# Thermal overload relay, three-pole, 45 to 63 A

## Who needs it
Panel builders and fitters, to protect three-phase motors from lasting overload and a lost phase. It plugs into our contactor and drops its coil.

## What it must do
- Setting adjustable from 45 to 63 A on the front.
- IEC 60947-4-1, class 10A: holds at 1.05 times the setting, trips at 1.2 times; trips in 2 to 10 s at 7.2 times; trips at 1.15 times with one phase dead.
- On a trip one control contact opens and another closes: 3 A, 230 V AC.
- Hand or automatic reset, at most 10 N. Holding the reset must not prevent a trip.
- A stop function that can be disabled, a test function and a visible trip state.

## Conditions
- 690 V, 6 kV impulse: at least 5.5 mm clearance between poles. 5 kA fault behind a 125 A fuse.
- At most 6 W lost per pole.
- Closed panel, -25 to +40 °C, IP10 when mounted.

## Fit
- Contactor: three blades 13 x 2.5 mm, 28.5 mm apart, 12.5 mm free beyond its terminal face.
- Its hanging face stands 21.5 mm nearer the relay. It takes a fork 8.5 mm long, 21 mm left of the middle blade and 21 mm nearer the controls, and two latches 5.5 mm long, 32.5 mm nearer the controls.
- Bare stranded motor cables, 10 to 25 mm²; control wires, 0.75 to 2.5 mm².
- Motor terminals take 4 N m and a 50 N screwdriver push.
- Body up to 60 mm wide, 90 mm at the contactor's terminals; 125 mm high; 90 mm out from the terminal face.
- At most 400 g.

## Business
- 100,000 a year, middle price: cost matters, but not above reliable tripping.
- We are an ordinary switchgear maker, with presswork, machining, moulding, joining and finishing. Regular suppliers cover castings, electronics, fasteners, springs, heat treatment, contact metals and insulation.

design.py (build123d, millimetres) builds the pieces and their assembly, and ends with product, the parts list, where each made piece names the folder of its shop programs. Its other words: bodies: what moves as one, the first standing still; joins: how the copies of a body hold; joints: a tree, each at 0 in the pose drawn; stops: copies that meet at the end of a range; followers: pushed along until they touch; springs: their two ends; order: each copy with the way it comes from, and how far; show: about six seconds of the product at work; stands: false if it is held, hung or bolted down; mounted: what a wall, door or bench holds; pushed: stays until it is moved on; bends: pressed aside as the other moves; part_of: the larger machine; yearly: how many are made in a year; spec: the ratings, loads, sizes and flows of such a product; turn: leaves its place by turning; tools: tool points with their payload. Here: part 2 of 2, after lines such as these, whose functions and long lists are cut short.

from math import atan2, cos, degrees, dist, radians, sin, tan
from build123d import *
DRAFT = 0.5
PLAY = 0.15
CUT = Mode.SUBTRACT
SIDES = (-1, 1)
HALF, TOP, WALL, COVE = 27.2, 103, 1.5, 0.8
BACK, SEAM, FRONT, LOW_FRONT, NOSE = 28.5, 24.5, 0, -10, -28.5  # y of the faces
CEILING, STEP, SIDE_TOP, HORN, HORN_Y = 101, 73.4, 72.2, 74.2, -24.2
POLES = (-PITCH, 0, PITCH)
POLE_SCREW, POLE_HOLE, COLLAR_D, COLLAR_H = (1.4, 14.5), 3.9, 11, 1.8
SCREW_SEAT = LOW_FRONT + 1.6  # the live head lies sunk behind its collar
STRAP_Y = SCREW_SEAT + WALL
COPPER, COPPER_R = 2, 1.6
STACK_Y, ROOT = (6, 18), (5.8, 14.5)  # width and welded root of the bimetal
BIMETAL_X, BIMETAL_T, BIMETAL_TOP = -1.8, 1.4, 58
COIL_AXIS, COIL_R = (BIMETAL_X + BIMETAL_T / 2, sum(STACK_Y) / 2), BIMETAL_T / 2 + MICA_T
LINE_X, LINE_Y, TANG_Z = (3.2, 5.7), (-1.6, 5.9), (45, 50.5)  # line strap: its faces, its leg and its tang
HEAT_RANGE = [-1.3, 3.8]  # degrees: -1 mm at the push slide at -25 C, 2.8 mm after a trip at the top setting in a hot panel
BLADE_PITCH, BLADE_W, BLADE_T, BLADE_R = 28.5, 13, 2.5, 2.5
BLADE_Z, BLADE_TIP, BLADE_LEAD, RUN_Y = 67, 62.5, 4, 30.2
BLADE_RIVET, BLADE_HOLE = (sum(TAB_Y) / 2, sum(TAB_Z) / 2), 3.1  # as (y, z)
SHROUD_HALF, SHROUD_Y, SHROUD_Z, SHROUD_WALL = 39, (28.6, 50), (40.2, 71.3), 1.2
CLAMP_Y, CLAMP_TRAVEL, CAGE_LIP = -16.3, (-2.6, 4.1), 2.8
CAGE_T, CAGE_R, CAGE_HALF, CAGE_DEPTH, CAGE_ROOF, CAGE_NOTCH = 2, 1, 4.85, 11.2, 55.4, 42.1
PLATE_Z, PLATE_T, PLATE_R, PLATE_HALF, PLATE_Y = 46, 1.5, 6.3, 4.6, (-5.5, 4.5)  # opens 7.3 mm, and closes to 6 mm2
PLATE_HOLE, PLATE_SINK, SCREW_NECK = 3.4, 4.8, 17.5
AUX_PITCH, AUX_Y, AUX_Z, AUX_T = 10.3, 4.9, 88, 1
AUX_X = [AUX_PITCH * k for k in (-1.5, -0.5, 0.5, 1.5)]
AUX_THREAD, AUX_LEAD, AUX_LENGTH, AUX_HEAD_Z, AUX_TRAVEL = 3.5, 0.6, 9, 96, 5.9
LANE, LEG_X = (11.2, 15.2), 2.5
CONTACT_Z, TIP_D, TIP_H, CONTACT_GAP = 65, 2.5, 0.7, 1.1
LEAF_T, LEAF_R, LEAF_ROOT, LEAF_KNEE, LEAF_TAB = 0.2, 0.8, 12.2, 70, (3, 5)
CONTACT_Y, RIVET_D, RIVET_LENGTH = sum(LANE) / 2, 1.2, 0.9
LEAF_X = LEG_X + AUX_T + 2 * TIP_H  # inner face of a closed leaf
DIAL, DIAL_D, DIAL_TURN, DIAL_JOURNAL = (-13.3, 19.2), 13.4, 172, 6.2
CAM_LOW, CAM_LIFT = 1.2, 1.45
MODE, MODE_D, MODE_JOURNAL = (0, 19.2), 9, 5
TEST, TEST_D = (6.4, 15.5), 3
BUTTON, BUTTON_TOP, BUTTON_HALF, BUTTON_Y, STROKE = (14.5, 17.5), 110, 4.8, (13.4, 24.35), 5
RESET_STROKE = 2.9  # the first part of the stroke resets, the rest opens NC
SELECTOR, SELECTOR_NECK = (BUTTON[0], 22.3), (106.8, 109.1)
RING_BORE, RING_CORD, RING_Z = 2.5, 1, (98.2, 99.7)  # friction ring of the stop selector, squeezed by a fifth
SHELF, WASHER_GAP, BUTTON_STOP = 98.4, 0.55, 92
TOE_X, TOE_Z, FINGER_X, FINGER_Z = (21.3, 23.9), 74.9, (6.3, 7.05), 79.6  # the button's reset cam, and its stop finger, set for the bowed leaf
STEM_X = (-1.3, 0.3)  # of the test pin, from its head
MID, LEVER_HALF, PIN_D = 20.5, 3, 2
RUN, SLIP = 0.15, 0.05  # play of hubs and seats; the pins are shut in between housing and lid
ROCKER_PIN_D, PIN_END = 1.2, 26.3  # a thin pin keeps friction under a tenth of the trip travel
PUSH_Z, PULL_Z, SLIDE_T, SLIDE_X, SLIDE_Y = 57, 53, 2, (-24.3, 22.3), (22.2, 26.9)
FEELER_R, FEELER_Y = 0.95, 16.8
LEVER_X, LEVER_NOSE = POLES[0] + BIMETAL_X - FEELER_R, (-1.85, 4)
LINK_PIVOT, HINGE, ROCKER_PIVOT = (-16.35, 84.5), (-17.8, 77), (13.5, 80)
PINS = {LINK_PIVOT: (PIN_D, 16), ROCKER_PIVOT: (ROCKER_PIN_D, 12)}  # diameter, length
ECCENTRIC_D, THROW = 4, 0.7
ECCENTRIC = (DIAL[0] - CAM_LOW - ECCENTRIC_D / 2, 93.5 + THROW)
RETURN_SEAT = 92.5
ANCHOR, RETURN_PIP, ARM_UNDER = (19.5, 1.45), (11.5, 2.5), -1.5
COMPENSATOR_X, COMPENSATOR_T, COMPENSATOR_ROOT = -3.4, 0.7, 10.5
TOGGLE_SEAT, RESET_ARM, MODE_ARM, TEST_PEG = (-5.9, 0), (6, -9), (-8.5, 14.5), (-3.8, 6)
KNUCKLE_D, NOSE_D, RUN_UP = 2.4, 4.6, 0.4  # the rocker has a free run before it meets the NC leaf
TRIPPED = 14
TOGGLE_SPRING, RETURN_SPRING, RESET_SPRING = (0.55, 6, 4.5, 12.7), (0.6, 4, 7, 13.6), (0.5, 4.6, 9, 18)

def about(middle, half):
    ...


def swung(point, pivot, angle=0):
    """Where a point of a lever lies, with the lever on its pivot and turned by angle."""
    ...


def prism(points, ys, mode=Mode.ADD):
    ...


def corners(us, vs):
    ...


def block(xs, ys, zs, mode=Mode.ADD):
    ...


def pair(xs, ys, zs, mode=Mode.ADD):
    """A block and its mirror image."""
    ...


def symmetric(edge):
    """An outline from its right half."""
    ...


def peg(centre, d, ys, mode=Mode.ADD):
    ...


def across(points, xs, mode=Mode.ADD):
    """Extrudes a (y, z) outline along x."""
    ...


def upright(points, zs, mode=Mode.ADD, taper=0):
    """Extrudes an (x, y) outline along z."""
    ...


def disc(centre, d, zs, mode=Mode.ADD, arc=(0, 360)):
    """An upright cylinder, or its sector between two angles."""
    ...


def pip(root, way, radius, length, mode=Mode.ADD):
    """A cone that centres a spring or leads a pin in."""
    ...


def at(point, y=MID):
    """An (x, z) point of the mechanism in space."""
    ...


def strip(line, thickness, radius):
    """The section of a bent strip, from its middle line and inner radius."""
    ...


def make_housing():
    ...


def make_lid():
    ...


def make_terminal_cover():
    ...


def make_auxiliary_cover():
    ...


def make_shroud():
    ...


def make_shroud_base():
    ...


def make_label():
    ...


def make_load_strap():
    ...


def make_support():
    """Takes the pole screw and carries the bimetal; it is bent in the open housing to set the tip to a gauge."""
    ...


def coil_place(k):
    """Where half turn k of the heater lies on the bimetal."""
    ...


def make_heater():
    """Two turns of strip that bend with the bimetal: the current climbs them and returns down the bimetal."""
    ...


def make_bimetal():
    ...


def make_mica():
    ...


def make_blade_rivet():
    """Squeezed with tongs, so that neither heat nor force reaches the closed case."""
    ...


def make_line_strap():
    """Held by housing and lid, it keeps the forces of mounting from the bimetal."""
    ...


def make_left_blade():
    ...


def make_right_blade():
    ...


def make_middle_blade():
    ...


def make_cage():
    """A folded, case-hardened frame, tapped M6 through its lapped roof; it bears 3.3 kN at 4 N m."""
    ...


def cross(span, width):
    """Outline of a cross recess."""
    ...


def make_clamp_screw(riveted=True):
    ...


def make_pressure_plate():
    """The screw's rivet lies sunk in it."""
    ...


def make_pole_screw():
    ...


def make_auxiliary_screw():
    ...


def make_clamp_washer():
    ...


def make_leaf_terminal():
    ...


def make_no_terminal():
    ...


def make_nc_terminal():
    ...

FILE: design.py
def leaf_line(side):
    """Both leaves spring shut; the rocker holds the left one (NO) open."""
    x, z = LEAF_X + LEAF_T / 2 + (CONTACT_GAP if side < 0 else 0), AUX_Z - LEAF_T / 2
    return [(side * 17.5, z), (side * LEAF_ROOT, z), (side * x, LEAF_KNEE), (side * x, CONTACT_Z - LEAF_TAB[1] / 2)]


def leaf(side):
    line = leaf_line(side)
    with BuildPart() as spring:
        with BuildSketch(Plane.XZ.offset(-LANE[1])):
            add(strip(line, LEAF_T, LEAF_R))
        extrude(amount=LANE[1] - LANE[0])
        block(about(line[-1][0], LEAF_T / 2), (LANE[1], LANE[1] + LEAF_TAB[0]), about(CONTACT_Z, LEAF_TAB[1] / 2))
        with Locations((line[-1][0], CONTACT_Y, CONTACT_Z)):
            Cylinder(RIVET_D / 2, 1, rotation=(0, 90, 0), mode=CUT)
    return spring.part


def make_no_leaf():
    return leaf(-1)


def make_nc_leaf():
    return leaf(1)


def make_contact_tip():
    with BuildPart() as tip:
        disc((0, 0), TIP_D, (0, TIP_H))
        with Locations((0, 0, TIP_H - 5)):
            Sphere(5, rotation=(90, 0, 0), mode=Mode.INTERSECT)
    return tip.part


def make_contact_rivet(riveted=True):
    """The moving contact: a leaf is too thin to weld a tip to."""
    with BuildPart() as rivet:
        add(make_contact_tip())
        disc((0, 0), RIVET_D, (0, -LEAF_T if riveted else -RIVET_LENGTH))
        if riveted:
            disc((0, 0), 1.8, (-LEAF_T, -LEAF_T - 0.3))
    return rivet.part


# ---------------------------------------------------------------- trip mechanism


def slide(feeler_x):
    """A bar behind the bimetals, with a pointed feeler beside each."""
    with BuildPart() as bar:
        upright(corners(SLIDE_X, SLIDE_Y), about(0, SLIDE_T / 2))
        for x in POLES:
            with BuildSketch(Plane.XZ.offset(-SLIDE_Y[0])), Locations((x + feeler_x, 0)):
                Circle(FEELER_R)
            extrude(amount=SLIDE_Y[0] - FEELER_Y)
            pip((x + feeler_x, FEELER_Y, 0), (0, -1, 0), FEELER_R, 1)
    return bar.part


def make_push_slide():
    with BuildPart() as bar:
        add(slide(BIMETAL_X + BIMETAL_T + FEELER_R))
        peg((LEVER_X, 0), 2 * FEELER_R, (SLIDE_Y[0], SLIDE_Y[0] - 3))
    return bar.part


def make_pull_slide():
    """The differential lever's fork, over its left feeler, keeps it against the coldest bimetal."""
    return slide(BIMETAL_X - FEELER_R)


def make_differential_lever():
    """Turns on the push slide and is forked over the pull slide: a dead phase doubles the travel."""
    fork, (x, z) = PULL_Z - PUSH_Z, LEVER_NOSE
    with BuildPart() as lever:
        with BuildSketch(Plane.XZ):
            Polygon((-2.1, fork - 1.5), (2.1, fork - 1.5), (2.1, 0.6), (1, 1.9), (-0.6, 2.1), (x + 0.6, z), (x - 1, z), (-2.1, 0), align=None)
            with Locations(LEVER_NOSE):
                Circle(1.2)
            Circle(1, mode=CUT)
            with Locations((0, fork - 1.3)):
                SlotOverall(5, 2, rotation=90, mode=CUT)
        extrude(amount=1.5, both=True)
    return lever.part


def spring_nose(edge):
    """Two crossed discs centre the toggle spring, which rocks on the knife edge."""
    peg(edge, NOSE_D, about(0, 0.6))
    disc((edge[0], 0), NOSE_D, about(edge[1], 0.6))


def compensator_outline():
    """As (y, z) from the release lever's hinge; the dovetailed tang is moulded in."""
    root = COMPENSATOR_ROOT
    return [(-0.8, -16.8), (1.7, -16.8), (6, -5), (6, root), (5, root), (5.5, root + 2.4), (-1.5, root + 2.4), (-1, root), (-2, root), (-2, -5)]


def make_compensator():
    with BuildPart() as compensator:
        across(compensator_outline(), (COMPENSATOR_X, COMPENSATOR_X + COMPENSATOR_T))
    return compensator.part


def make_release_lever():
    """A bell crank: the compensator hangs from its bow, and its tip carries the toggle spring."""
    root = COMPENSATOR_ROOT
    with BuildPart() as lever:
        with BuildSketch(Plane.XZ):
            Polygon((0, ARM_UNDER), (17, ARM_UNDER), ANCHOR, (18, RETURN_PIP[1]), (8.5, RETURN_PIP[1]), (8.5, root + 0.2), (6.1, root + 2.6),
                    (-2, root + 2.6), (-2, root), (4.5, root), (5.5, root - 1), (5.5, 1.5), (0, 1.5), align=None)
            Circle(2.1)
            Circle((PIN_D + RUN) / 2, mode=CUT)
        extrude(amount=LEVER_HALF, both=True)
        for y in (-LEVER_HALF, 6):
            block((-4.5, -1.5), (0, y), (root, root + 3.2))
        spring_nose(ANCHOR)
        pip((RETURN_PIP[0], 0, RETURN_PIP[1]), (0, 0, 1), 1.35, 1.5)
        add(make_compensator(), mode=CUT)
    return lever.part


def make_link():
    """The toggle spring keeps it on the cam."""
    hinge, head = [(x - LINK_PIVOT[0], z - LINK_PIVOT[1]) for x, z in (HINGE, ECCENTRIC)]
    face = -LEVER_HALF - PLAY
    with BuildPart() as link:
        prism([(hinge[0] - 2, hinge[1]), (hinge[0] + 2, hinge[1]), (3, 0), (head[0] + 1.5, head[1]), (head[0] - 1.5, head[1]), (-3, 0)], (face, face - 1.8))
        peg((0, 0), 4, (face, LEVER_HALF))
        peg((0, 0), 4, (face, face - 3.2))
        for centre, d in ((hinge, 4.4), (head, ECCENTRIC_D)):
            peg(centre, d, (face, face - 5))
        peg((hinge[0] - 1.4, hinge[1] - 0.5), 3, (face, WALL + 0.5 - MID))  # this finger keeps the hinge's pin in, and ends in the side notch
        fillet(link.edges().sort_by(Axis.Y)[0], 1.2)
        with BuildSketch(Plane.XZ):
            Circle((PIN_D + RUN) / 2)
            with Locations(hinge, head):
                Circle((PIN_D + SLIP) / 2)
        extrude(amount=MID - PIN_END + PINS[LINK_PIVOT][1] + PLAY, both=True, mode=CUT)
    return link.part


def make_eccentric():
    """Follows the cam, and is turned to calibrate; the corners of its stub crush into the link and hold the setting."""
    with BuildPart() as eccentric:
        peg((0, -THROW), ECCENTRIC_D, (0, 5.5))
        with BuildSketch(Plane.XZ):
            RegularPolygon(PIN_D / 2 + 0.12, 6)
        extrude(amount=4.5)
        block(about(0, 0.4), (5.5, 4.5), about(0, 3), CUT)
    return eccentric.part


def make_rocker():
    """Snaps over on the toggle spring; its two pins hold NO open when set and NC open when tripped."""
    z = CONTACT_Z - ROCKER_PIVOT[1]
    nc_pin, no_pin = (LEAF_X - 1 - RUN_UP - ROCKER_PIVOT[0], z), (1 - LEAF_X - CONTACT_GAP - ROCKER_PIVOT[0], z + 0.4)
    with BuildPart() as rocker:
        with BuildSketch(Plane.XZ):
            for a, b in (((0, 0), RESET_ARM), ((0, 0), MODE_ARM), ((0, 0), nc_pin), (nc_pin, no_pin)):
                SlotCenterPoint(((a[0] + b[0]) / 2, (a[1] + b[1]) / 2), b, 2.2)
            Polygon((-1.5, 0), nc_pin, (3, 0), align=None)
            with Locations(TEST_PEG):
                Circle(1.5)
        extrude(amount=1, both=True)
        with BuildSketch(Plane.XZ):
            Circle(2.3)
            Polygon((0, 1.6), (-3.3, 1.6), TOGGLE_SEAT, (-3.3, -1.6), (0, -1.6), align=None)
            with Locations(RESET_ARM, MODE_ARM):
                Circle(KNUCKLE_D / 2)
        extrude(amount=LEVER_HALF, both=True)
        spring_nose(TOGGLE_SEAT)
        for centre, d in ((nc_pin, 2), (no_pin, 2), (TEST_PEG, KNUCKLE_D)):
            peg(centre, d, (-1, -4.8))
        Cylinder((ROCKER_PIN_D + RUN) / 2, 2 * LEVER_HALF, rotation=(90, 0, 0), mode=CUT)
    return rocker.part


def make_test_pin():
    """Pressed with a pen it throws the rocker; it stands flush when set and sunk when tripped."""
    z = swung(TEST_PEG, ROCKER_PIVOT)[1]
    with BuildPart() as pin:
        disc((0, 0), TEST_D, (98.5, TOP))
        chamfer(pin.edges().sort_by(Axis.Z)[-1], 0.2)
        block(STEM_X, (0, 1.5), (z, 98.6))
        block((STEM_X[0], 4.6), (0, 1.5), (z - 2.6, z + 2.9))
        block((STEM_X[1], 4.6), (0, 1.5), (z - 1.35, z + 1.25), CUT)
    return pin.part


def coil(spring, length):
    wire, outside = spring[:2]
    with BuildPart() as tube:
        disc((0, 0), outside, (0, length))
        disc((0, 0), outside - 2 * wire, (0, length), CUT)
    return tube.part


def make_toggle_spring():
    return coil(TOGGLE_SPRING, dist(swung(ANCHOR, HINGE), swung(TOGGLE_SEAT, ROCKER_PIVOT)))


def make_return_spring():
    return coil(RETURN_SPRING, RETURN_SEAT - swung(RETURN_PIP, HINGE)[1])


def make_reset_spring():
    return coil(RESET_SPRING, SELECTOR_NECK[0] - BUTTON_STOP)


def dowel(d, length):
    with BuildPart() as pin:
        disc((0, 0), d, (0, length))
        chamfer(pin.edges().filter_by(GeomType.CIRCLE), d / 10)
    return pin.part


def wave_washer(bore, outside):
    """A single wave as fitted; squeezed from its free height of 0.9 it presses with a few newtons."""
    with BuildPart() as washer:
        with BuildSketch(Plane.XZ):
            with BuildLine():
                ThreePointArc((-0.52 * outside, 0.02), (0, 0.45), (0.52 * outside, 0.02))
            trace(line_width=0.15)
        extrude(amount=outside, both=True)
        disc((0, 0), outside, (-1, 1), Mode.INTERSECT)
        disc((0, 0), bore, (-1, 1), CUT)
    return washer.part


# ---------------------------------------------------------------- controls


def make_dial():
    under, journal_end = SHELF + WASHER_GAP, SHELF - 1.8
    rate = CAM_LIFT / radians(DIAL_TURN)  # an involute lifts its flat follower evenly
    spiral = [swung((CAM_LOW + rate * radians(a), rate), (0, 0), 180 + a) for a in range(-15, 176, 19)]
    with BuildPart() as dial:
        disc((0, 0), DIAL_D, (CEILING - 0.05, TOP + 0.2))
        disc((0, 0), 15.2, (100, CEILING - 0.05))
        disc((0, 0), 12.4, (under, 100))
        disc((0, 0), 15.2, (under, 100), arc=(97 + DIAL_TURN, 443))  # stop lug
        upright(corners((7, 8), about(0, 4)), (under, CEILING), CUT)  # a flat sinks the gate's vestige
        disc((0, 0), DIAL_JOURNAL, (journal_end, under))
        with BuildSketch(Plane.XY.offset(journal_end)):
            with BuildLine():
                Spline(*spiral)
                Polyline(spiral[-1], (1.2, 1.8), (-0.6, 1.2), spiral[0])
            make_face()
        extrude(amount=-4.5)
        disc((0, 0), 5.6, (TOP, TOP + 1), CUT)
        upright(cross(4.6, 1), (TOP, 100), CUT)
        with Locations((0, 0, TOP + 0.2)):
            for k in range(6):  # the scale: dots at the numbered currents, dashes between
                with PolarLocations(5.7, 1, start_angle=-90 + k * DIAL_TURN / 5):
                    Cylinder(0.5, 0.6, mode=CUT) if k in (0, 2, 5) else Box(1.1, 0.6, 0.6, mode=CUT)
    return dial.part


def make_mode_selector():
    """Its flat lets the rocker past centre (hand reset); its round side stops it short (automatic)."""
    flat = swung(MODE_ARM, ROCKER_PIVOT, TRIPPED)[0] - KNUCKLE_D / 2 - MODE[0]
    with BuildPart() as selector:
        disc((0, 0), MODE_D, (CEILING - 0.05, TOP + 0.2))
        disc((0, 0), MODE_D + 1, (CEILING - 0.05, TOP + 0.2), arc=(180, 270))
        disc((0, 0), 10.8, (SHELF + WASHER_GAP, CEILING - 0.05))
        disc((0, 0), MODE_JOURNAL, (90.5, SHELF + WASHER_GAP))
        upright(corners((flat, 3), about(0, 3)), (90, SHELF - 2), CUT)
        upright([swung(p, (0, 0), 45) for p in cross(4.6, 1)], (TOP + 0.2, 100.2), CUT)
        upright([(-2.9, -2.9), (-0.6, -2.2), (-2.2, -0.6)], (TOP + 0.2, TOP - 0.1), CUT)
    return selector.part


def make_button():
    """Its cam turns the rocker back toward centre and then dwells; pressed on, its finger lifts the NC leaf alone."""
    front, back = BUTTON_Y
    foot, roof = BUTTON_STOP + STROKE, SELECTOR_NECK[0]
    cam, spine, heel, tip = (x - BUTTON[0] for x in (*TOE_X, *FINGER_X))
    with BuildPart() as button:
        upright(corners(about(0, 5.6), (12.2, 24.8)), (108.3, BUTTON_TOP))
        chamfer(button.edges().group_by(Axis.Z)[-1], 0.3)
        block(about(0, BUTTON_HALF), (back, front), (foot - 0.08, 109))
        block(about(0, 3.6), (front, front + 0.5), (90, 108.3), CUT)
        block(about(0, 3.7), (back, front + 1.45), (90, roof - 2), CUT)
        block(about(0, 2.7), (back, front + 1.45), (90, roof + 0.06), CUT)  # spring seat
        block(about(0, 3.7), (back, front), (90, RING_Z[1] + 0.1), CUT)
        block(about(0, 1), (front, front + 2), (TOP, 105), CUT)
        pair((RING_BORE / 2 + 0.8 * RING_CORD, 4), (21.35, back), RING_Z)  # these squeeze the selector's ring
        pair((4, 6), about(MID, 1.5), (CEILING - 1.4, CEILING + 0.05))  # stop under the roof
        prism([(4, foot), (cam, foot), (cam, TOE_Z), (cam + 1.6, TOE_Z - 1.9), (spine, TOE_Z - 1.9), (spine, foot + 1.6), (4, foot + 1.6)], about(MID, 1.5))
        block((-6.45, -4), (MID, front), (foot, foot + 2))
        prism([(heel, FINGER_Z), (tip, FINGER_Z), (-5, 87), (-5, foot + 1), (-6.35, foot + 1), (-6.35, 87.5), (heel, 86)], (front, LANE[1]))
        seat = (0, SELECTOR[1])
        disc(seat, 3.2, (roof - 1, BUTTON_TOP), CUT)  # the selector's neck enters from behind, and the lid keeps it in
        upright(symmetric([(1.59, seat[1] + 0.1), (1.75, 25)]), (roof - 1, BUTTON_TOP), CUT)
        block(about(0, 2.75), (seat[1], 25), (SELECTOR_NECK[1], BUTTON_TOP), CUT)
        disc(seat, 7.5, (SELECTOR_NECK[1], BUTTON_TOP), CUT, arc=(168, 372))
    return button.part


def make_stop_selector():
    """Pointing left (reset/off), it lets the button right down; pointing right (reset), its foot lands on the housing first."""
    sole, ankle = BUTTON_STOP + RESET_STROKE - 0.2, BUTTON_STOP + STROKE + 0.3
    with BuildPart() as selector:
        with BuildSketch(Plane.XZ):
            Polygon((0, sole), (1.7, sole), (2, sole + 1), (2, SELECTOR_NECK[0] - 0.2), (1.5, SELECTOR_NECK[0] - 0.2), (1.5, SELECTOR_NECK[1]),
                    (2.6, SELECTOR_NECK[1]), (2.6, BUTTON_TOP + 0.7), (0, BUTTON_TOP + 0.7), align=None)
            Polygon(*corners((RING_BORE / 2, 3), RING_Z), align=None, mode=CUT)
        revolve()
        disc((0, 0), 7.2, (SELECTOR_NECK[1], BUTTON_TOP + 0.7), arc=(168, 192))
        upright(corners((0.2, 3), about(0, 3)), (sole, ankle), CUT)
        upright(corners(about(0, 0.5), about(0, 3)), (BUTTON_TOP + 1, BUTTON_TOP - 0.1), CUT)
    return selector.part


def make_friction_ring():
    with BuildPart() as ring:
        Torus((RING_BORE + RING_CORD) / 2, RING_CORD / 2)
    return ring.part


TOGGLE_FROM, TOGGLE_TO = at(swung(ANCHOR, HINGE)), at(swung(TOGGLE_SEAT, ROCKER_PIVOT))
RETURN_FROM = at(swung(RETURN_PIP, HINGE))

if __name__ == "__main__":
    strap, support, heater, bimetal, mica = make_load_strap(), make_support(), make_heater(), make_bimetal(), make_mica()
    cage, clamp_screw, plate, pole_screw = make_cage(), make_clamp_screw(), make_pressure_plate(), make_pole_screw()
    aux_screw, washer, terminal, tip = make_auxiliary_screw(), make_clamp_washer(), make_leaf_terminal(), make_contact_tip()
    blade_rivet, pivot_pin = make_blade_rivet(), dowel(*PINS[LINK_PIVOT])
    line_strap, rivet, rivets = make_line_strap(), make_contact_rivet(), ((-LEAF_X - CONTACT_GAP, 90), (LEAF_X, -90))
    toggle_tilt = degrees(atan2(TOGGLE_TO[0] - TOGGLE_FROM[0], TOGGLE_TO[2] - TOGGLE_FROM[2]))
    assembly = Compound(children=[
        Location() * make_housing(),  # Housing-1
        Location() * make_lid(),  # Lid-1
        Location() * make_terminal_cover(),  # Terminal cover-1
        Location() * make_auxiliary_cover(),  # Auxiliary cover-1
        Location() * make_shroud(),  # Shroud-1
        Location() * make_shroud_base(),  # Shroud base-1
        Location((-HALF, SEAM, 0), DRAFT) * Location(Plane.YZ) * Location((-17, 36.5, -0.1)) * make_label(),  # Label-1
        *[Location((x, 0, 0)) * strap for x in POLES],  # Load strap
        *[Location((x, 0, 0)) * support for x in POLES],  # Support
        *[Location((x, 0, 0)) * heater for x in POLES],  # Heater
        *[Location((x, 0, 0)) * coil_place(k) * mica for x in POLES for k in (0, 1)],  # Mica
        *[Location((x, 0, 0)) * bimetal for x in POLES],  # Bimetal
        *[Location((x, 0, 0)) * line_strap for x in POLES],  # Line strap
        Location((POLES[0], 0, 0)) * make_left_blade(),  # Left blade-1
        Location((POLES[1], 0, 0)) * make_middle_blade(),  # Middle blade-1
        Location((POLES[2], 0, 0)) * make_right_blade(),  # Right blade-1
        *[Location((x + LINE_X[0] - shift, *BLADE_RIVET), (0, -90, 0)) * blade_rivet for x, shift in zip(POLES, (BLADE_T, 0, 0))],  # Blade rivet
        *[Location((x + POLE_SCREW[0], SCREW_SEAT, POLE_SCREW[1]), (90, 0, 0)) * pole_screw for x in POLES],  # Pole screw
        *[Location((x, CLAMP_Y, 0)) * cage for x in POLES],  # Cage
        *[Location((x, CLAMP_Y, PLATE_Z + PLATE_T)) * clamp_screw for x in POLES],  # Clamp screw
        *[Location((x, CLAMP_Y, PLATE_Z)) * plate for x in POLES],  # Pressure plate
        *[Location((x, 0, 0)) * terminal for x in AUX_X[::3]],  # Leaf terminal
        Location() * make_no_terminal(),  # NO terminal-1
        Location() * make_nc_terminal(),  # NC terminal-1
        Location() * make_no_leaf(),  # NO leaf-1
        Location() * make_nc_leaf(),  # NC leaf-1
        *[Location((side * (LEG_X + AUX_T), CONTACT_Y, CONTACT_Z), (0, side * 90, 0)) * tip for side in SIDES],  # Contact tip
        *[Location((x, CONTACT_Y, CONTACT_Z), (0, turn, 0)) * rivet for x, turn in rivets],  # Contact rivet
        *[Location((x, AUX_Y, AUX_HEAD_Z)) * aux_screw for x in AUX_X],  # Auxiliary screw
        *[Location((x, AUX_Y, AUX_HEAD_Z)) * washer for x in AUX_X],  # Clamp washer
        Location((0, 0, PUSH_Z)) * make_push_slide(),  # Push slide-1
        Location((0, 0, PULL_Z)) * make_pull_slide(),  # Pull slide-1
        Location((LEVER_X, MID, PUSH_Z)) * make_differential_lever(),  # Differential lever-1
        Location(at(HINGE)) * make_compensator(),  # Compensator-1
        Location(at(HINGE)) * make_release_lever(),  # Release lever-1
        Location(at(LINK_PIVOT)) * make_link(),  # Link-1
        Location(at(ECCENTRIC, MID - LEVER_HALF - PLAY)) * make_eccentric(),  # Eccentric-1
        Location(at(ROCKER_PIVOT)) * make_rocker(),  # Rocker-1
        *[Location(at(pivot, PIN_END), (90, 0, 0)) * pivot_pin for pivot in (LINK_PIVOT, HINGE)],  # Pivot pin
        Location(at(ROCKER_PIVOT, PIN_END), (90, 0, 0)) * dowel(*PINS[ROCKER_PIVOT]),  # Rocker pin-1
        Location(TOGGLE_FROM, (0, toggle_tilt, 0)) * make_toggle_spring(),  # Toggle spring-1
        Location(RETURN_FROM) * make_return_spring(),  # Return spring-1
        Location((*BUTTON, BUTTON_STOP)) * make_reset_spring(),  # Reset spring-1
        Location(TEST) * make_test_pin(),  # Test pin-1
        Location(DIAL) * make_dial(),  # Dial-1
        Location((*DIAL, SHELF + 0.05)) * wave_washer(6.4, 12),  # Dial washer-1
        Location(MODE) * make_mode_selector(),  # Mode selector-1
        Location((*MODE, SHELF + 0.05)) * wave_washer(5.3, 10),  # Mode washer-1
        Location((BUTTON[0], 0, 0)) * make_button(),  # Button-1
        Location(SELECTOR) * make_stop_selector(),  # Stop selector-1
        Location((*SELECTOR, sum(RING_Z) / 2)) * make_friction_ring(),  # Friction ring-1
    ])


def made(material, finish, *names, **more):
    return {name: {"folder": name.lower().replace(" ", "_"), "material": material, "finish": finish, **more} for name in names}


def thread(male, d, pitch, start, end):
    return [{"male": male, "d": d, "pitch": pitch, "from": start, "to": end}]


def aux_thread(x):
    return thread(False, AUX_THREAD, AUX_LEAD, (x, AUX_Y, AUX_Z + AUX_T), (x, AUX_Y, AUX_Z - 1))


def pole_thread(y):
    return thread(False, AUX_THREAD, AUX_LEAD, at(POLE_SCREW, y), at(POLE_SCREW, y + COPPER))


def joint(name, kind, on, point, axis, span, **more):
    return {"name": name, "type": kind, "on": on, "moves": name, "at": point, "axis": axis, "range": span, **more}


def put(copies, way=None, travel=36):
    return {"put": copies.split(", "), **({"from": way, "travel": travel} if way else {})}


UP, DOWN, LEFT, RIGHT, AHEAD, BEHIND = (0, 0, 1), (0, 0, -1), (-1, 0, 0), (1, 0, 0), (0, -1, 0), (0, 1, 0)
UNDER_ROOF = [(0, 0, -2.3), (0, 30, 0)]
DARK, LIGHT, WHITE = "#55595c plastic", "#c9c9c4 plastic", "#e8e8e4 plastic"
BLADES = ("Left blade-1", "Middle blade-1", "Right blade-1")
TERMINAL_SCREW = "terminal screw M3.5x9 with captive clamp washer"
WAVE_WASHER = {"material": "spring steel", "finish": "steel", "grams": 0.07, "flexible": True}
THREE, FOUR = (1, 2, 3), (1, 2, 3, 4)
# steel is resistance-welded to steel, and silver-brazed to copper and brass, on foil between two electrodes
POLE_SEAMS = (("Support-", "Load strap-", "solder"), ("Bimetal-", "Support-", "weld"), ("Heater-", "Bimetal-", "solder"), ("Line strap-", "Heater-", "weld"))
SETTING = {"dial": 120, "release": -5.7}  # about 58 A, cold: the return spring holds the release lever on its rest
BIMETALS = [f"Bimetal-{n}" for n in THREE]
MICAS = {n: [f"Mica-{2 * n - 1}", f"Mica-{2 * n}"] for n in THREE}

product = {
    "name": "Thermal overload relay, three-pole, 45 to 63 A",
    "yearly": 100000,
    "pieces": {
        **made("PA6-GF30 V0", DARK, "Housing", "Lid", "Test pin"),
        **made("PA6 V0", LIGHT, "Terminal cover", "Auxiliary cover", "Shroud", "Shroud base"),
        **made("PBT-GF30 V0", WHITE, "Dial", "Mode selector", "Stop selector", "Eccentric", "Link"),
        **made("PA6 V0", "#1668c4 plastic", "Button"),
        **made("PPS-GF40", "#a9875a plastic", "Push slide", "Pull slide", "Differential lever", "Release lever", "Rocker"),
        **made("polyester film", "#d8d2bf plastic", "Label"),
        **made("copper ETP", "tin", "Left blade", "Middle blade", "Right blade"),
        **made("copper ETP", "tin", "Load strap", threads=pole_thread(STRAP_Y)),
        **made("copper ETP", "copper", "Line strap"),
        **made("steel DC01", "tin", "Support", threads=pole_thread(STRAP_Y + COPPER)),
        **made("brass C260", "brass", "Heater", flexible=True),
        **made("mica sheet", "#d9c9a0 plastic", "Mica"),
        # bonded layers drawn as one metal: 15e-6 a kelvin and 0.11 microohm m (copper core) in the poles, 20.8e-6 in the compensator
        **made("bimetal strip steel", "stainless steel", "Bimetal"),
        **made("bimetal strip steel", "stainless steel", "Compensator", flexible=True),
        **made("steel DC01", "zinc steel", "Cage", threads=thread(False, 6, 1, (0, 0, CAGE_ROOF), (0, 0, CAGE_ROOF + 2 * CAGE_T))),
        **made("steel DC01", "zinc steel", "Pressure plate"),
        **made("bolt steel 23MnB4", "zinc steel", "Clamp screw", set=True, threads=thread(True, 6, 1, (0, 0, 1), (0, 0, SCREW_NECK - 1))),
        **made("brass C260", "brass", "Leaf terminal", threads=aux_thread(0)),
        **made("brass C260", "brass", "NO terminal", threads=aux_thread(AUX_X[1])),
        **made("brass C260", "brass", "NC terminal", threads=aux_thread(AUX_X[2])),
        **made("phosphor bronze", "bronze", "NO leaf", "NC leaf", flexible=True),
        **made("silver contact AgNi", "silver", "Contact tip"),
        **made("fine silver", "silver", "Contact rivet", set=True),
        **made("spring steel", "steel", "Toggle spring", "Return spring", "Reset spring"),
        "Pole screw": {"bought": "pan head screw M3.5x6, slot and cross recess, with locking patch", "material": "steel", "finish": "zinc steel", "grams": 1,
                       "threads": thread(True, AUX_THREAD, AUX_LEAD, (0, 0, 0), (0, 0, -6))},
        "Auxiliary screw": {"bought": TERMINAL_SCREW, "material": "steel", "finish": "zinc steel", "grams": 1,
                            "threads": thread(True, AUX_THREAD, AUX_LEAD, (0, 0, -1.1), (0, 0, -AUX_LENGTH))},
        "Clamp washer": {"bought": TERMINAL_SCREW, "material": "steel", "finish": "zinc steel", "grams": 0.4},
        "Blade rivet": {"bought": "RIVET 3x5", "material": "copper ETP", "finish": "copper"},
        "Friction ring": {"bought": "ORING 2.5x1"},
        "Pivot pin": {"bought": "ISO2338 2x16"},
        "Rocker pin": {"bought": "ISO2338 1.2x12"},
        "Dial washer": {"bought": "wave spring washer 6.4x12x0.15, free height 0.9", **WAVE_WASHER},
        "Mode washer": {"bought": "wave spring washer 5.3x10x0.15, free height 0.9", **WAVE_WASHER},
    },
    "bodies": {
        "frame": ["Housing-1"],
        **{f"heat {n}": [f"Bimetal-{n}", f"Heater-{n}", *MICAS[n]] for n in THREE},
        "NO contact": ["NO leaf-1", "Contact rivet-1"],
        "NC contact": ["NC leaf-1", "Contact rivet-2"],
        "push slide": ["Push slide-1"],
        "pull slide": ["Pull slide-1"],
        "differential": ["Differential lever-1"],
        "link": ["Link-1", "Eccentric-1", "Pivot pin-2"],
        "release": ["Release lever-1", "Compensator-1"],
        "rocker": ["Rocker-1"],
        "test": ["Test pin-1"],
        "dial": ["Dial-1"],
        "mode": ["Mode selector-1"],
        "reset": ["Button-1"],
        "selector": ["Stop selector-1", "Friction ring-1"],
        **{f"clamp {n}": [f"Clamp screw-{n}"] for n in THREE},
        **{f"plate {n}": [f"Pressure plate-{n}"] for n in THREE},
        **{f"screw {n}": [f"Auxiliary screw-{n}"] for n in FOUR},
        **{f"washer {n}": [f"Clamp washer-{n}"] for n in FOUR},
    },

    "joins": [
        *[[copy, "Housing-1", "snap"] for copy in ("Lid-1", "Terminal cover-1", "Auxiliary cover-1")],
        ["Shroud-1", "Shroud base-1", "snap"],
        ["Label-1", "Housing-1", "glue"],
        # contact tips are resistance-welded, heaters' tails and leaves laser-welded; cement holds the mica while the heater goes on
        *[[f"{a}{n}", f"{b}{n}", how] for n in THREE for a, b, how in POLE_SEAMS],
        *[[f"Blade rivet-{n}", copy, "stake"] for n, blade in zip(THREE, BLADES) for copy in (blade, f"Line strap-{n}")],
        *[[f"Line strap-{n}", "Housing-1", "press"] for n in THREE],
        *[[copy, f"Bimetal-{n}", "glue"] for n in THREE for copy in MICAS[n]],
        ["NO leaf-1", "Leaf terminal-1", "weld"],
        ["NC leaf-1", "Leaf terminal-2", "weld"],
        ["Contact tip-1", "NO terminal-1", "weld"],
        ["Contact tip-2", "NC terminal-1", "weld"],
        ["Contact rivet-1", "NO leaf-1", "stake"],
        ["Contact rivet-2", "NC leaf-1", "stake"],
        *[[copy, "Housing-1", "press"] for copy in ("Leaf terminal-1", "Leaf terminal-2", "NO terminal-1", "NC terminal-1")],
        ["Eccentric-1", "Link-1", "press"],
        ["Release lever-1", "Compensator-1", "overmould"],
    ],
    "joints": [
        joint("push slide", "slide", "frame", (0, SEAM, PUSH_Z), RIGHT, [-1.1, 3]),
        joint("pull slide", "slide", "frame", (0, SEAM, PULL_Z), RIGHT, [-1.1, 3]),
        joint("differential", "hinge", "push slide", (LEVER_X, MID, PUSH_Z), BEHIND, [-4, 40]),
        joint("dial", "hinge", "frame", (*DIAL, TOP), DOWN, [0, DIAL_TURN], holds_by=["Dial washer-1", "Dial-1"]),
        joint("link", "hinge", "frame", at(LINK_PIVOT), AHEAD, [-1, 9.7]),
        joint("release", "hinge", "link", at(HINGE), AHEAD, [-10, 10.5]),
        joint("rocker", "hinge", "frame", at(ROCKER_PIVOT), AHEAD, [0, TRIPPED]),
        joint("test", "slide", "frame", (*TEST, CEILING), DOWN, [0, 1.2]),
        joint("mode", "hinge", "frame", (*MODE, TOP), UP, [0, 90], holds_by=["Mode washer-1", "Mode selector-1"]),
        joint("reset", "slide", "frame", (*BUTTON, TOP), DOWN, [0, STROKE]),
        joint("selector", "hinge", "reset", (*SELECTOR, SELECTOR_NECK[1]), UP, [0, 180], holds_by=["Friction ring-1", "Button-1"]),
        *[joint(f"clamp {n}", "screw", "frame", (x, CLAMP_Y, CAGE_ROOF), DOWN, [360 * mm for mm in CLAMP_TRAVEL], pitch=1) for n, x in zip(THREE, POLES)],
        *[joint(f"plate {n}", "slide", "frame", (x, CLAMP_Y, PLATE_Z), DOWN, CLAMP_TRAVEL) for n, x in zip(THREE, POLES)],
        *[joint(f"screw {n}", "screw", "frame", (x, AUX_Y, AUX_Z), DOWN, [0, 360 * AUX_TRAVEL / AUX_LEAD], pitch=AUX_LEAD) for n, x in zip(FOUR, AUX_X)],
        *[joint(f"washer {n}", "slide", "frame", (x, AUX_Y, AUX_HEAD_Z), DOWN, [0, AUX_TRAVEL]) for n, x in zip(FOUR, AUX_X)],
        *[joint(f"heat {n}", "hinge", "frame", (x + COIL_AXIS[0], COIL_AXIS[1], ROOT[1] + 0.5), BEHIND, HEAT_RANGE, holds_by="load", flexes=f"Bimetal-{n}")
          for n, x in zip(THREE, POLES)],
        *[joint(f"{name} contact", "hinge", "frame", (side * (LEAF_ROOT - 0.3), CONTACT_Y, AUX_Z - 1), AHEAD, [0, angle], flexes=f"{name} leaf-1")
          for name, side, angle in (("NO", -1, 2.9), ("NC", 1, 9.5))],
    ],
    "followers": [
        {"joint": "push slide", "between": ["Push slide-1", *BIMETALS], "toward": -1},
        {"joint": "pull slide", "between": ["Pull slide-1", *BIMETALS], "toward": 1},
        {"joint": "differential", "between": ["Differential lever-1", "Pull slide-1"], "pushed": True},
        {"joint": "link", "between": ["Eccentric-1", "Dial-1"], "toward": -1},
        {"joint": "release", "between": ["Compensator-1", "Differential lever-1"], "pushed": True},
        {"joint": "NO contact", "between": ["NO leaf-1", "Rocker-1"], "toward": 1},
        {"joint": "NC contact", "between": ["NC leaf-1", "Rocker-1", "Button-1"], "toward": -1},
        {"joint": "test", "between": ["Test pin-1", "Rocker-1"], "pushed": True},
        *[{"joint": f"plate {n}", "between": [f"Pressure plate-{n}", f"Clamp screw-{n}"], "pushed": True} for n in THREE],
        *[{"joint": f"washer {n}", "between": [f"Clamp washer-{n}", f"Auxiliary screw-{n}"], "pushed": True} for n in FOUR],
    ],
    "stops": [
        *[{"joint": "dial", "at": angle, "between": ["Dial-1", "Lid-1"]} for angle in (0, DIAL_TURN)],
        *[{"joint": "mode", "at": angle, "between": ["Mode selector-1", "Housing-1"]} for angle in (0, 90)],
        *[{"joint": "selector", "at": angle, "between": ["Stop selector-1", "Button-1"]} for angle in (0, 180)],
        *[{"joint": "reset", "at": way, "between": ["Button-1", "Housing-1"]} for way in (0, STROKE)],
        {"joint": "rocker", "at": 0, "between": ["Rocker-1", "Housing-1"]},
        {"joint": "rocker", "at": TRIPPED, "between": ["Rocker-1", "Mode selector-1"]},  # at 5.3 in automatic mode
    ],
    "bends": [["Compensator-1", "Differential lever-1"]],  # it takes up the overtravel with a dead phase
    "springs": [
        {"copy": "Toggle spring-1", "from": ["release", TOGGLE_FROM], "to": ["rocker", TOGGLE_TO]},
        {"copy": "Return spring-1", "from": ["release", RETURN_FROM], "to": ["frame", (*RETURN_FROM[:2], RETURN_SEAT)]},
        {"copy": "Reset spring-1", "from": ["frame", (*BUTTON, BUTTON_STOP)], "to": ["reset", (*BUTTON, SELECTOR_NECK[0])]},
    ],
    "order": [
        *[{"group": f"pole {n}", "steps": [put(f"Support-{n}"), put(f"Load strap-{n}", AHEAD), put(f"Bimetal-{n}", RIGHT), put(MICAS[n][0], RIGHT),
                                           put(MICAS[n][1], LEFT), put(f"Heater-{n}", UP, 45), put(f"Line strap-{n}", RIGHT)]} for n in THREE],
        *[{"group": f"box terminal {n}", "steps": [put(f"Cage-{n}"), put(f"Pressure plate-{n}", AHEAD), put(f"Clamp screw-{n}", UP)]} for n in THREE],
        {"group": "98", "steps": [put("NO leaf-1"), put("Contact rivet-1", RIGHT), put("Leaf terminal-1", UP)]},
        {"group": "97", "steps": [put("NO terminal-1"), put("Contact tip-1", LEFT)]},
        {"group": "96", "steps": [put("NC terminal-1"), put("Contact tip-2", RIGHT)]},
        {"group": "95", "steps": [put("NC leaf-1"), put("Contact rivet-2", LEFT), put("Leaf terminal-2", UP)]},
        {"group": "dial", "steps": [put("Dial-1"), put("Dial washer-1", DOWN)]},
        {"group": "mode", "steps": [put("Mode selector-1"), put("Mode washer-1", DOWN)]},
        {"group": "selector", "steps": [put("Stop selector-1"), put("Friction ring-1", DOWN)]},
        {"group": "button", "steps": [put("Button-1"), put("Reset spring-1", DOWN),
                                      {**put("@selector", BEHIND), "turn": {"at": (*SELECTOR, TOP), "axis": UP, "angle": 90}}]},
        {"group": "link", "steps": [put("Link-1"), put("Pivot pin-2, Eccentric-1", BEHIND)]},
        {"group": "release", "steps": [put("Compensator-1"), put("Release lever-1", UP)]},  # moulded round it
        {"group": "push slide", "steps": [put("Push slide-1"), put("Differential lever-1", AHEAD)]},
        put("Housing-1"),
        *[put(f"@pole {n}", BEHIND, 50) for n in THREE],
        put("Pole screw-1, Pole screw-2, Pole screw-3", AHEAD),  # the tips of the bimetals are then set to a gauge
        *[put(f"@{number}", BEHIND) for number in (97, 96, 98, 95)],
        *[put(copies, BEHIND) for copies in ("Pivot pin-1, Rocker pin-1", "@button")],
        *[{"put": [copy], "path": UNDER_ROOF} for copy in ("Test pin-1", "@mode", "@dial")],
        *[put(copies, BEHIND) for copies in ("@push slide", "Pull slide-1", "@link", "@release", "Rocker-1", "Return spring-1", "Toggle spring-1",
                                             "Lid-1", "Shroud base-1", *BLADES)],
        {"put": ["Blade rivet-2"], "path": [(-10, 0, 0), (0, 30, 0)]},
        put("Blade rivet-1", LEFT),
        put("Blade rivet-3", RIGHT),
        put("Shroud-1", BEHIND),
        *[{"put": [f"@box terminal {n}"], "path": [(0, 0, -3.5), (0, -30, 0)]} for n in THREE],
        put("Terminal cover-1", AHEAD),
        *[put(f"Auxiliary screw-{n}, Clamp washer-{n}", UP) for n in FOUR],
        put("Auxiliary cover-1", UP),
        put("Label-1", LEFT),
    ],
    "show": [
        {"move": SETTING, "seconds": 1.2},
        {"move": {f"heat {n}": HEAT_RANGE[1] for n in THREE}, "seconds": 1.6},
        {"move": {"rocker": TRIPPED}, "seconds": 0.3},
        {"move": {**SETTING, **{f"heat {n}": 0 for n in THREE}}, "seconds": 1.2},
        {"move": {"reset": 1.9, "rocker": 7}, "seconds": 0.7},  # the cam turns the rocker over centre
        {"move": {"reset": RESET_STROKE, "rocker": 0}, "seconds": 0.2},  # and the toggle spring snaps it home
        {"move": {"reset": 0}, "seconds": 0.5},
    ],
    "stands": False,
    "mounted": list(BLADES),  # the hooks of the lid bear on the contactor too
    "part_of": "motor starter",
    # the ratings are those of the poles; the auxiliary contacts carry 3 A at 230 V
    "spec": {"volts": 690, "amps": 63, "hz": 50, "ka": 5, "bil_kv": 6, "watts_lost": 15, "cooling": "AN", "ip": "IP10",
             "size": [2 * SHROUD_HALF, BLADE_TIP - NOSE, 111], "grams": 345, "hot": {f"Heater-{n}": 140 for n in THREE},
             "mates": [[copy, "blade 13x2.5 for a contactor's box terminal"] for copy in BLADES],
             "swap": {"pull": AHEAD, "grip": "Housing-1", "release": "the contactor's terminal screws", "live": False, "tools": True},
             "work": [{"drive": "dial", "by": "finger", "out": "link", "travel": 8.7}]},
}
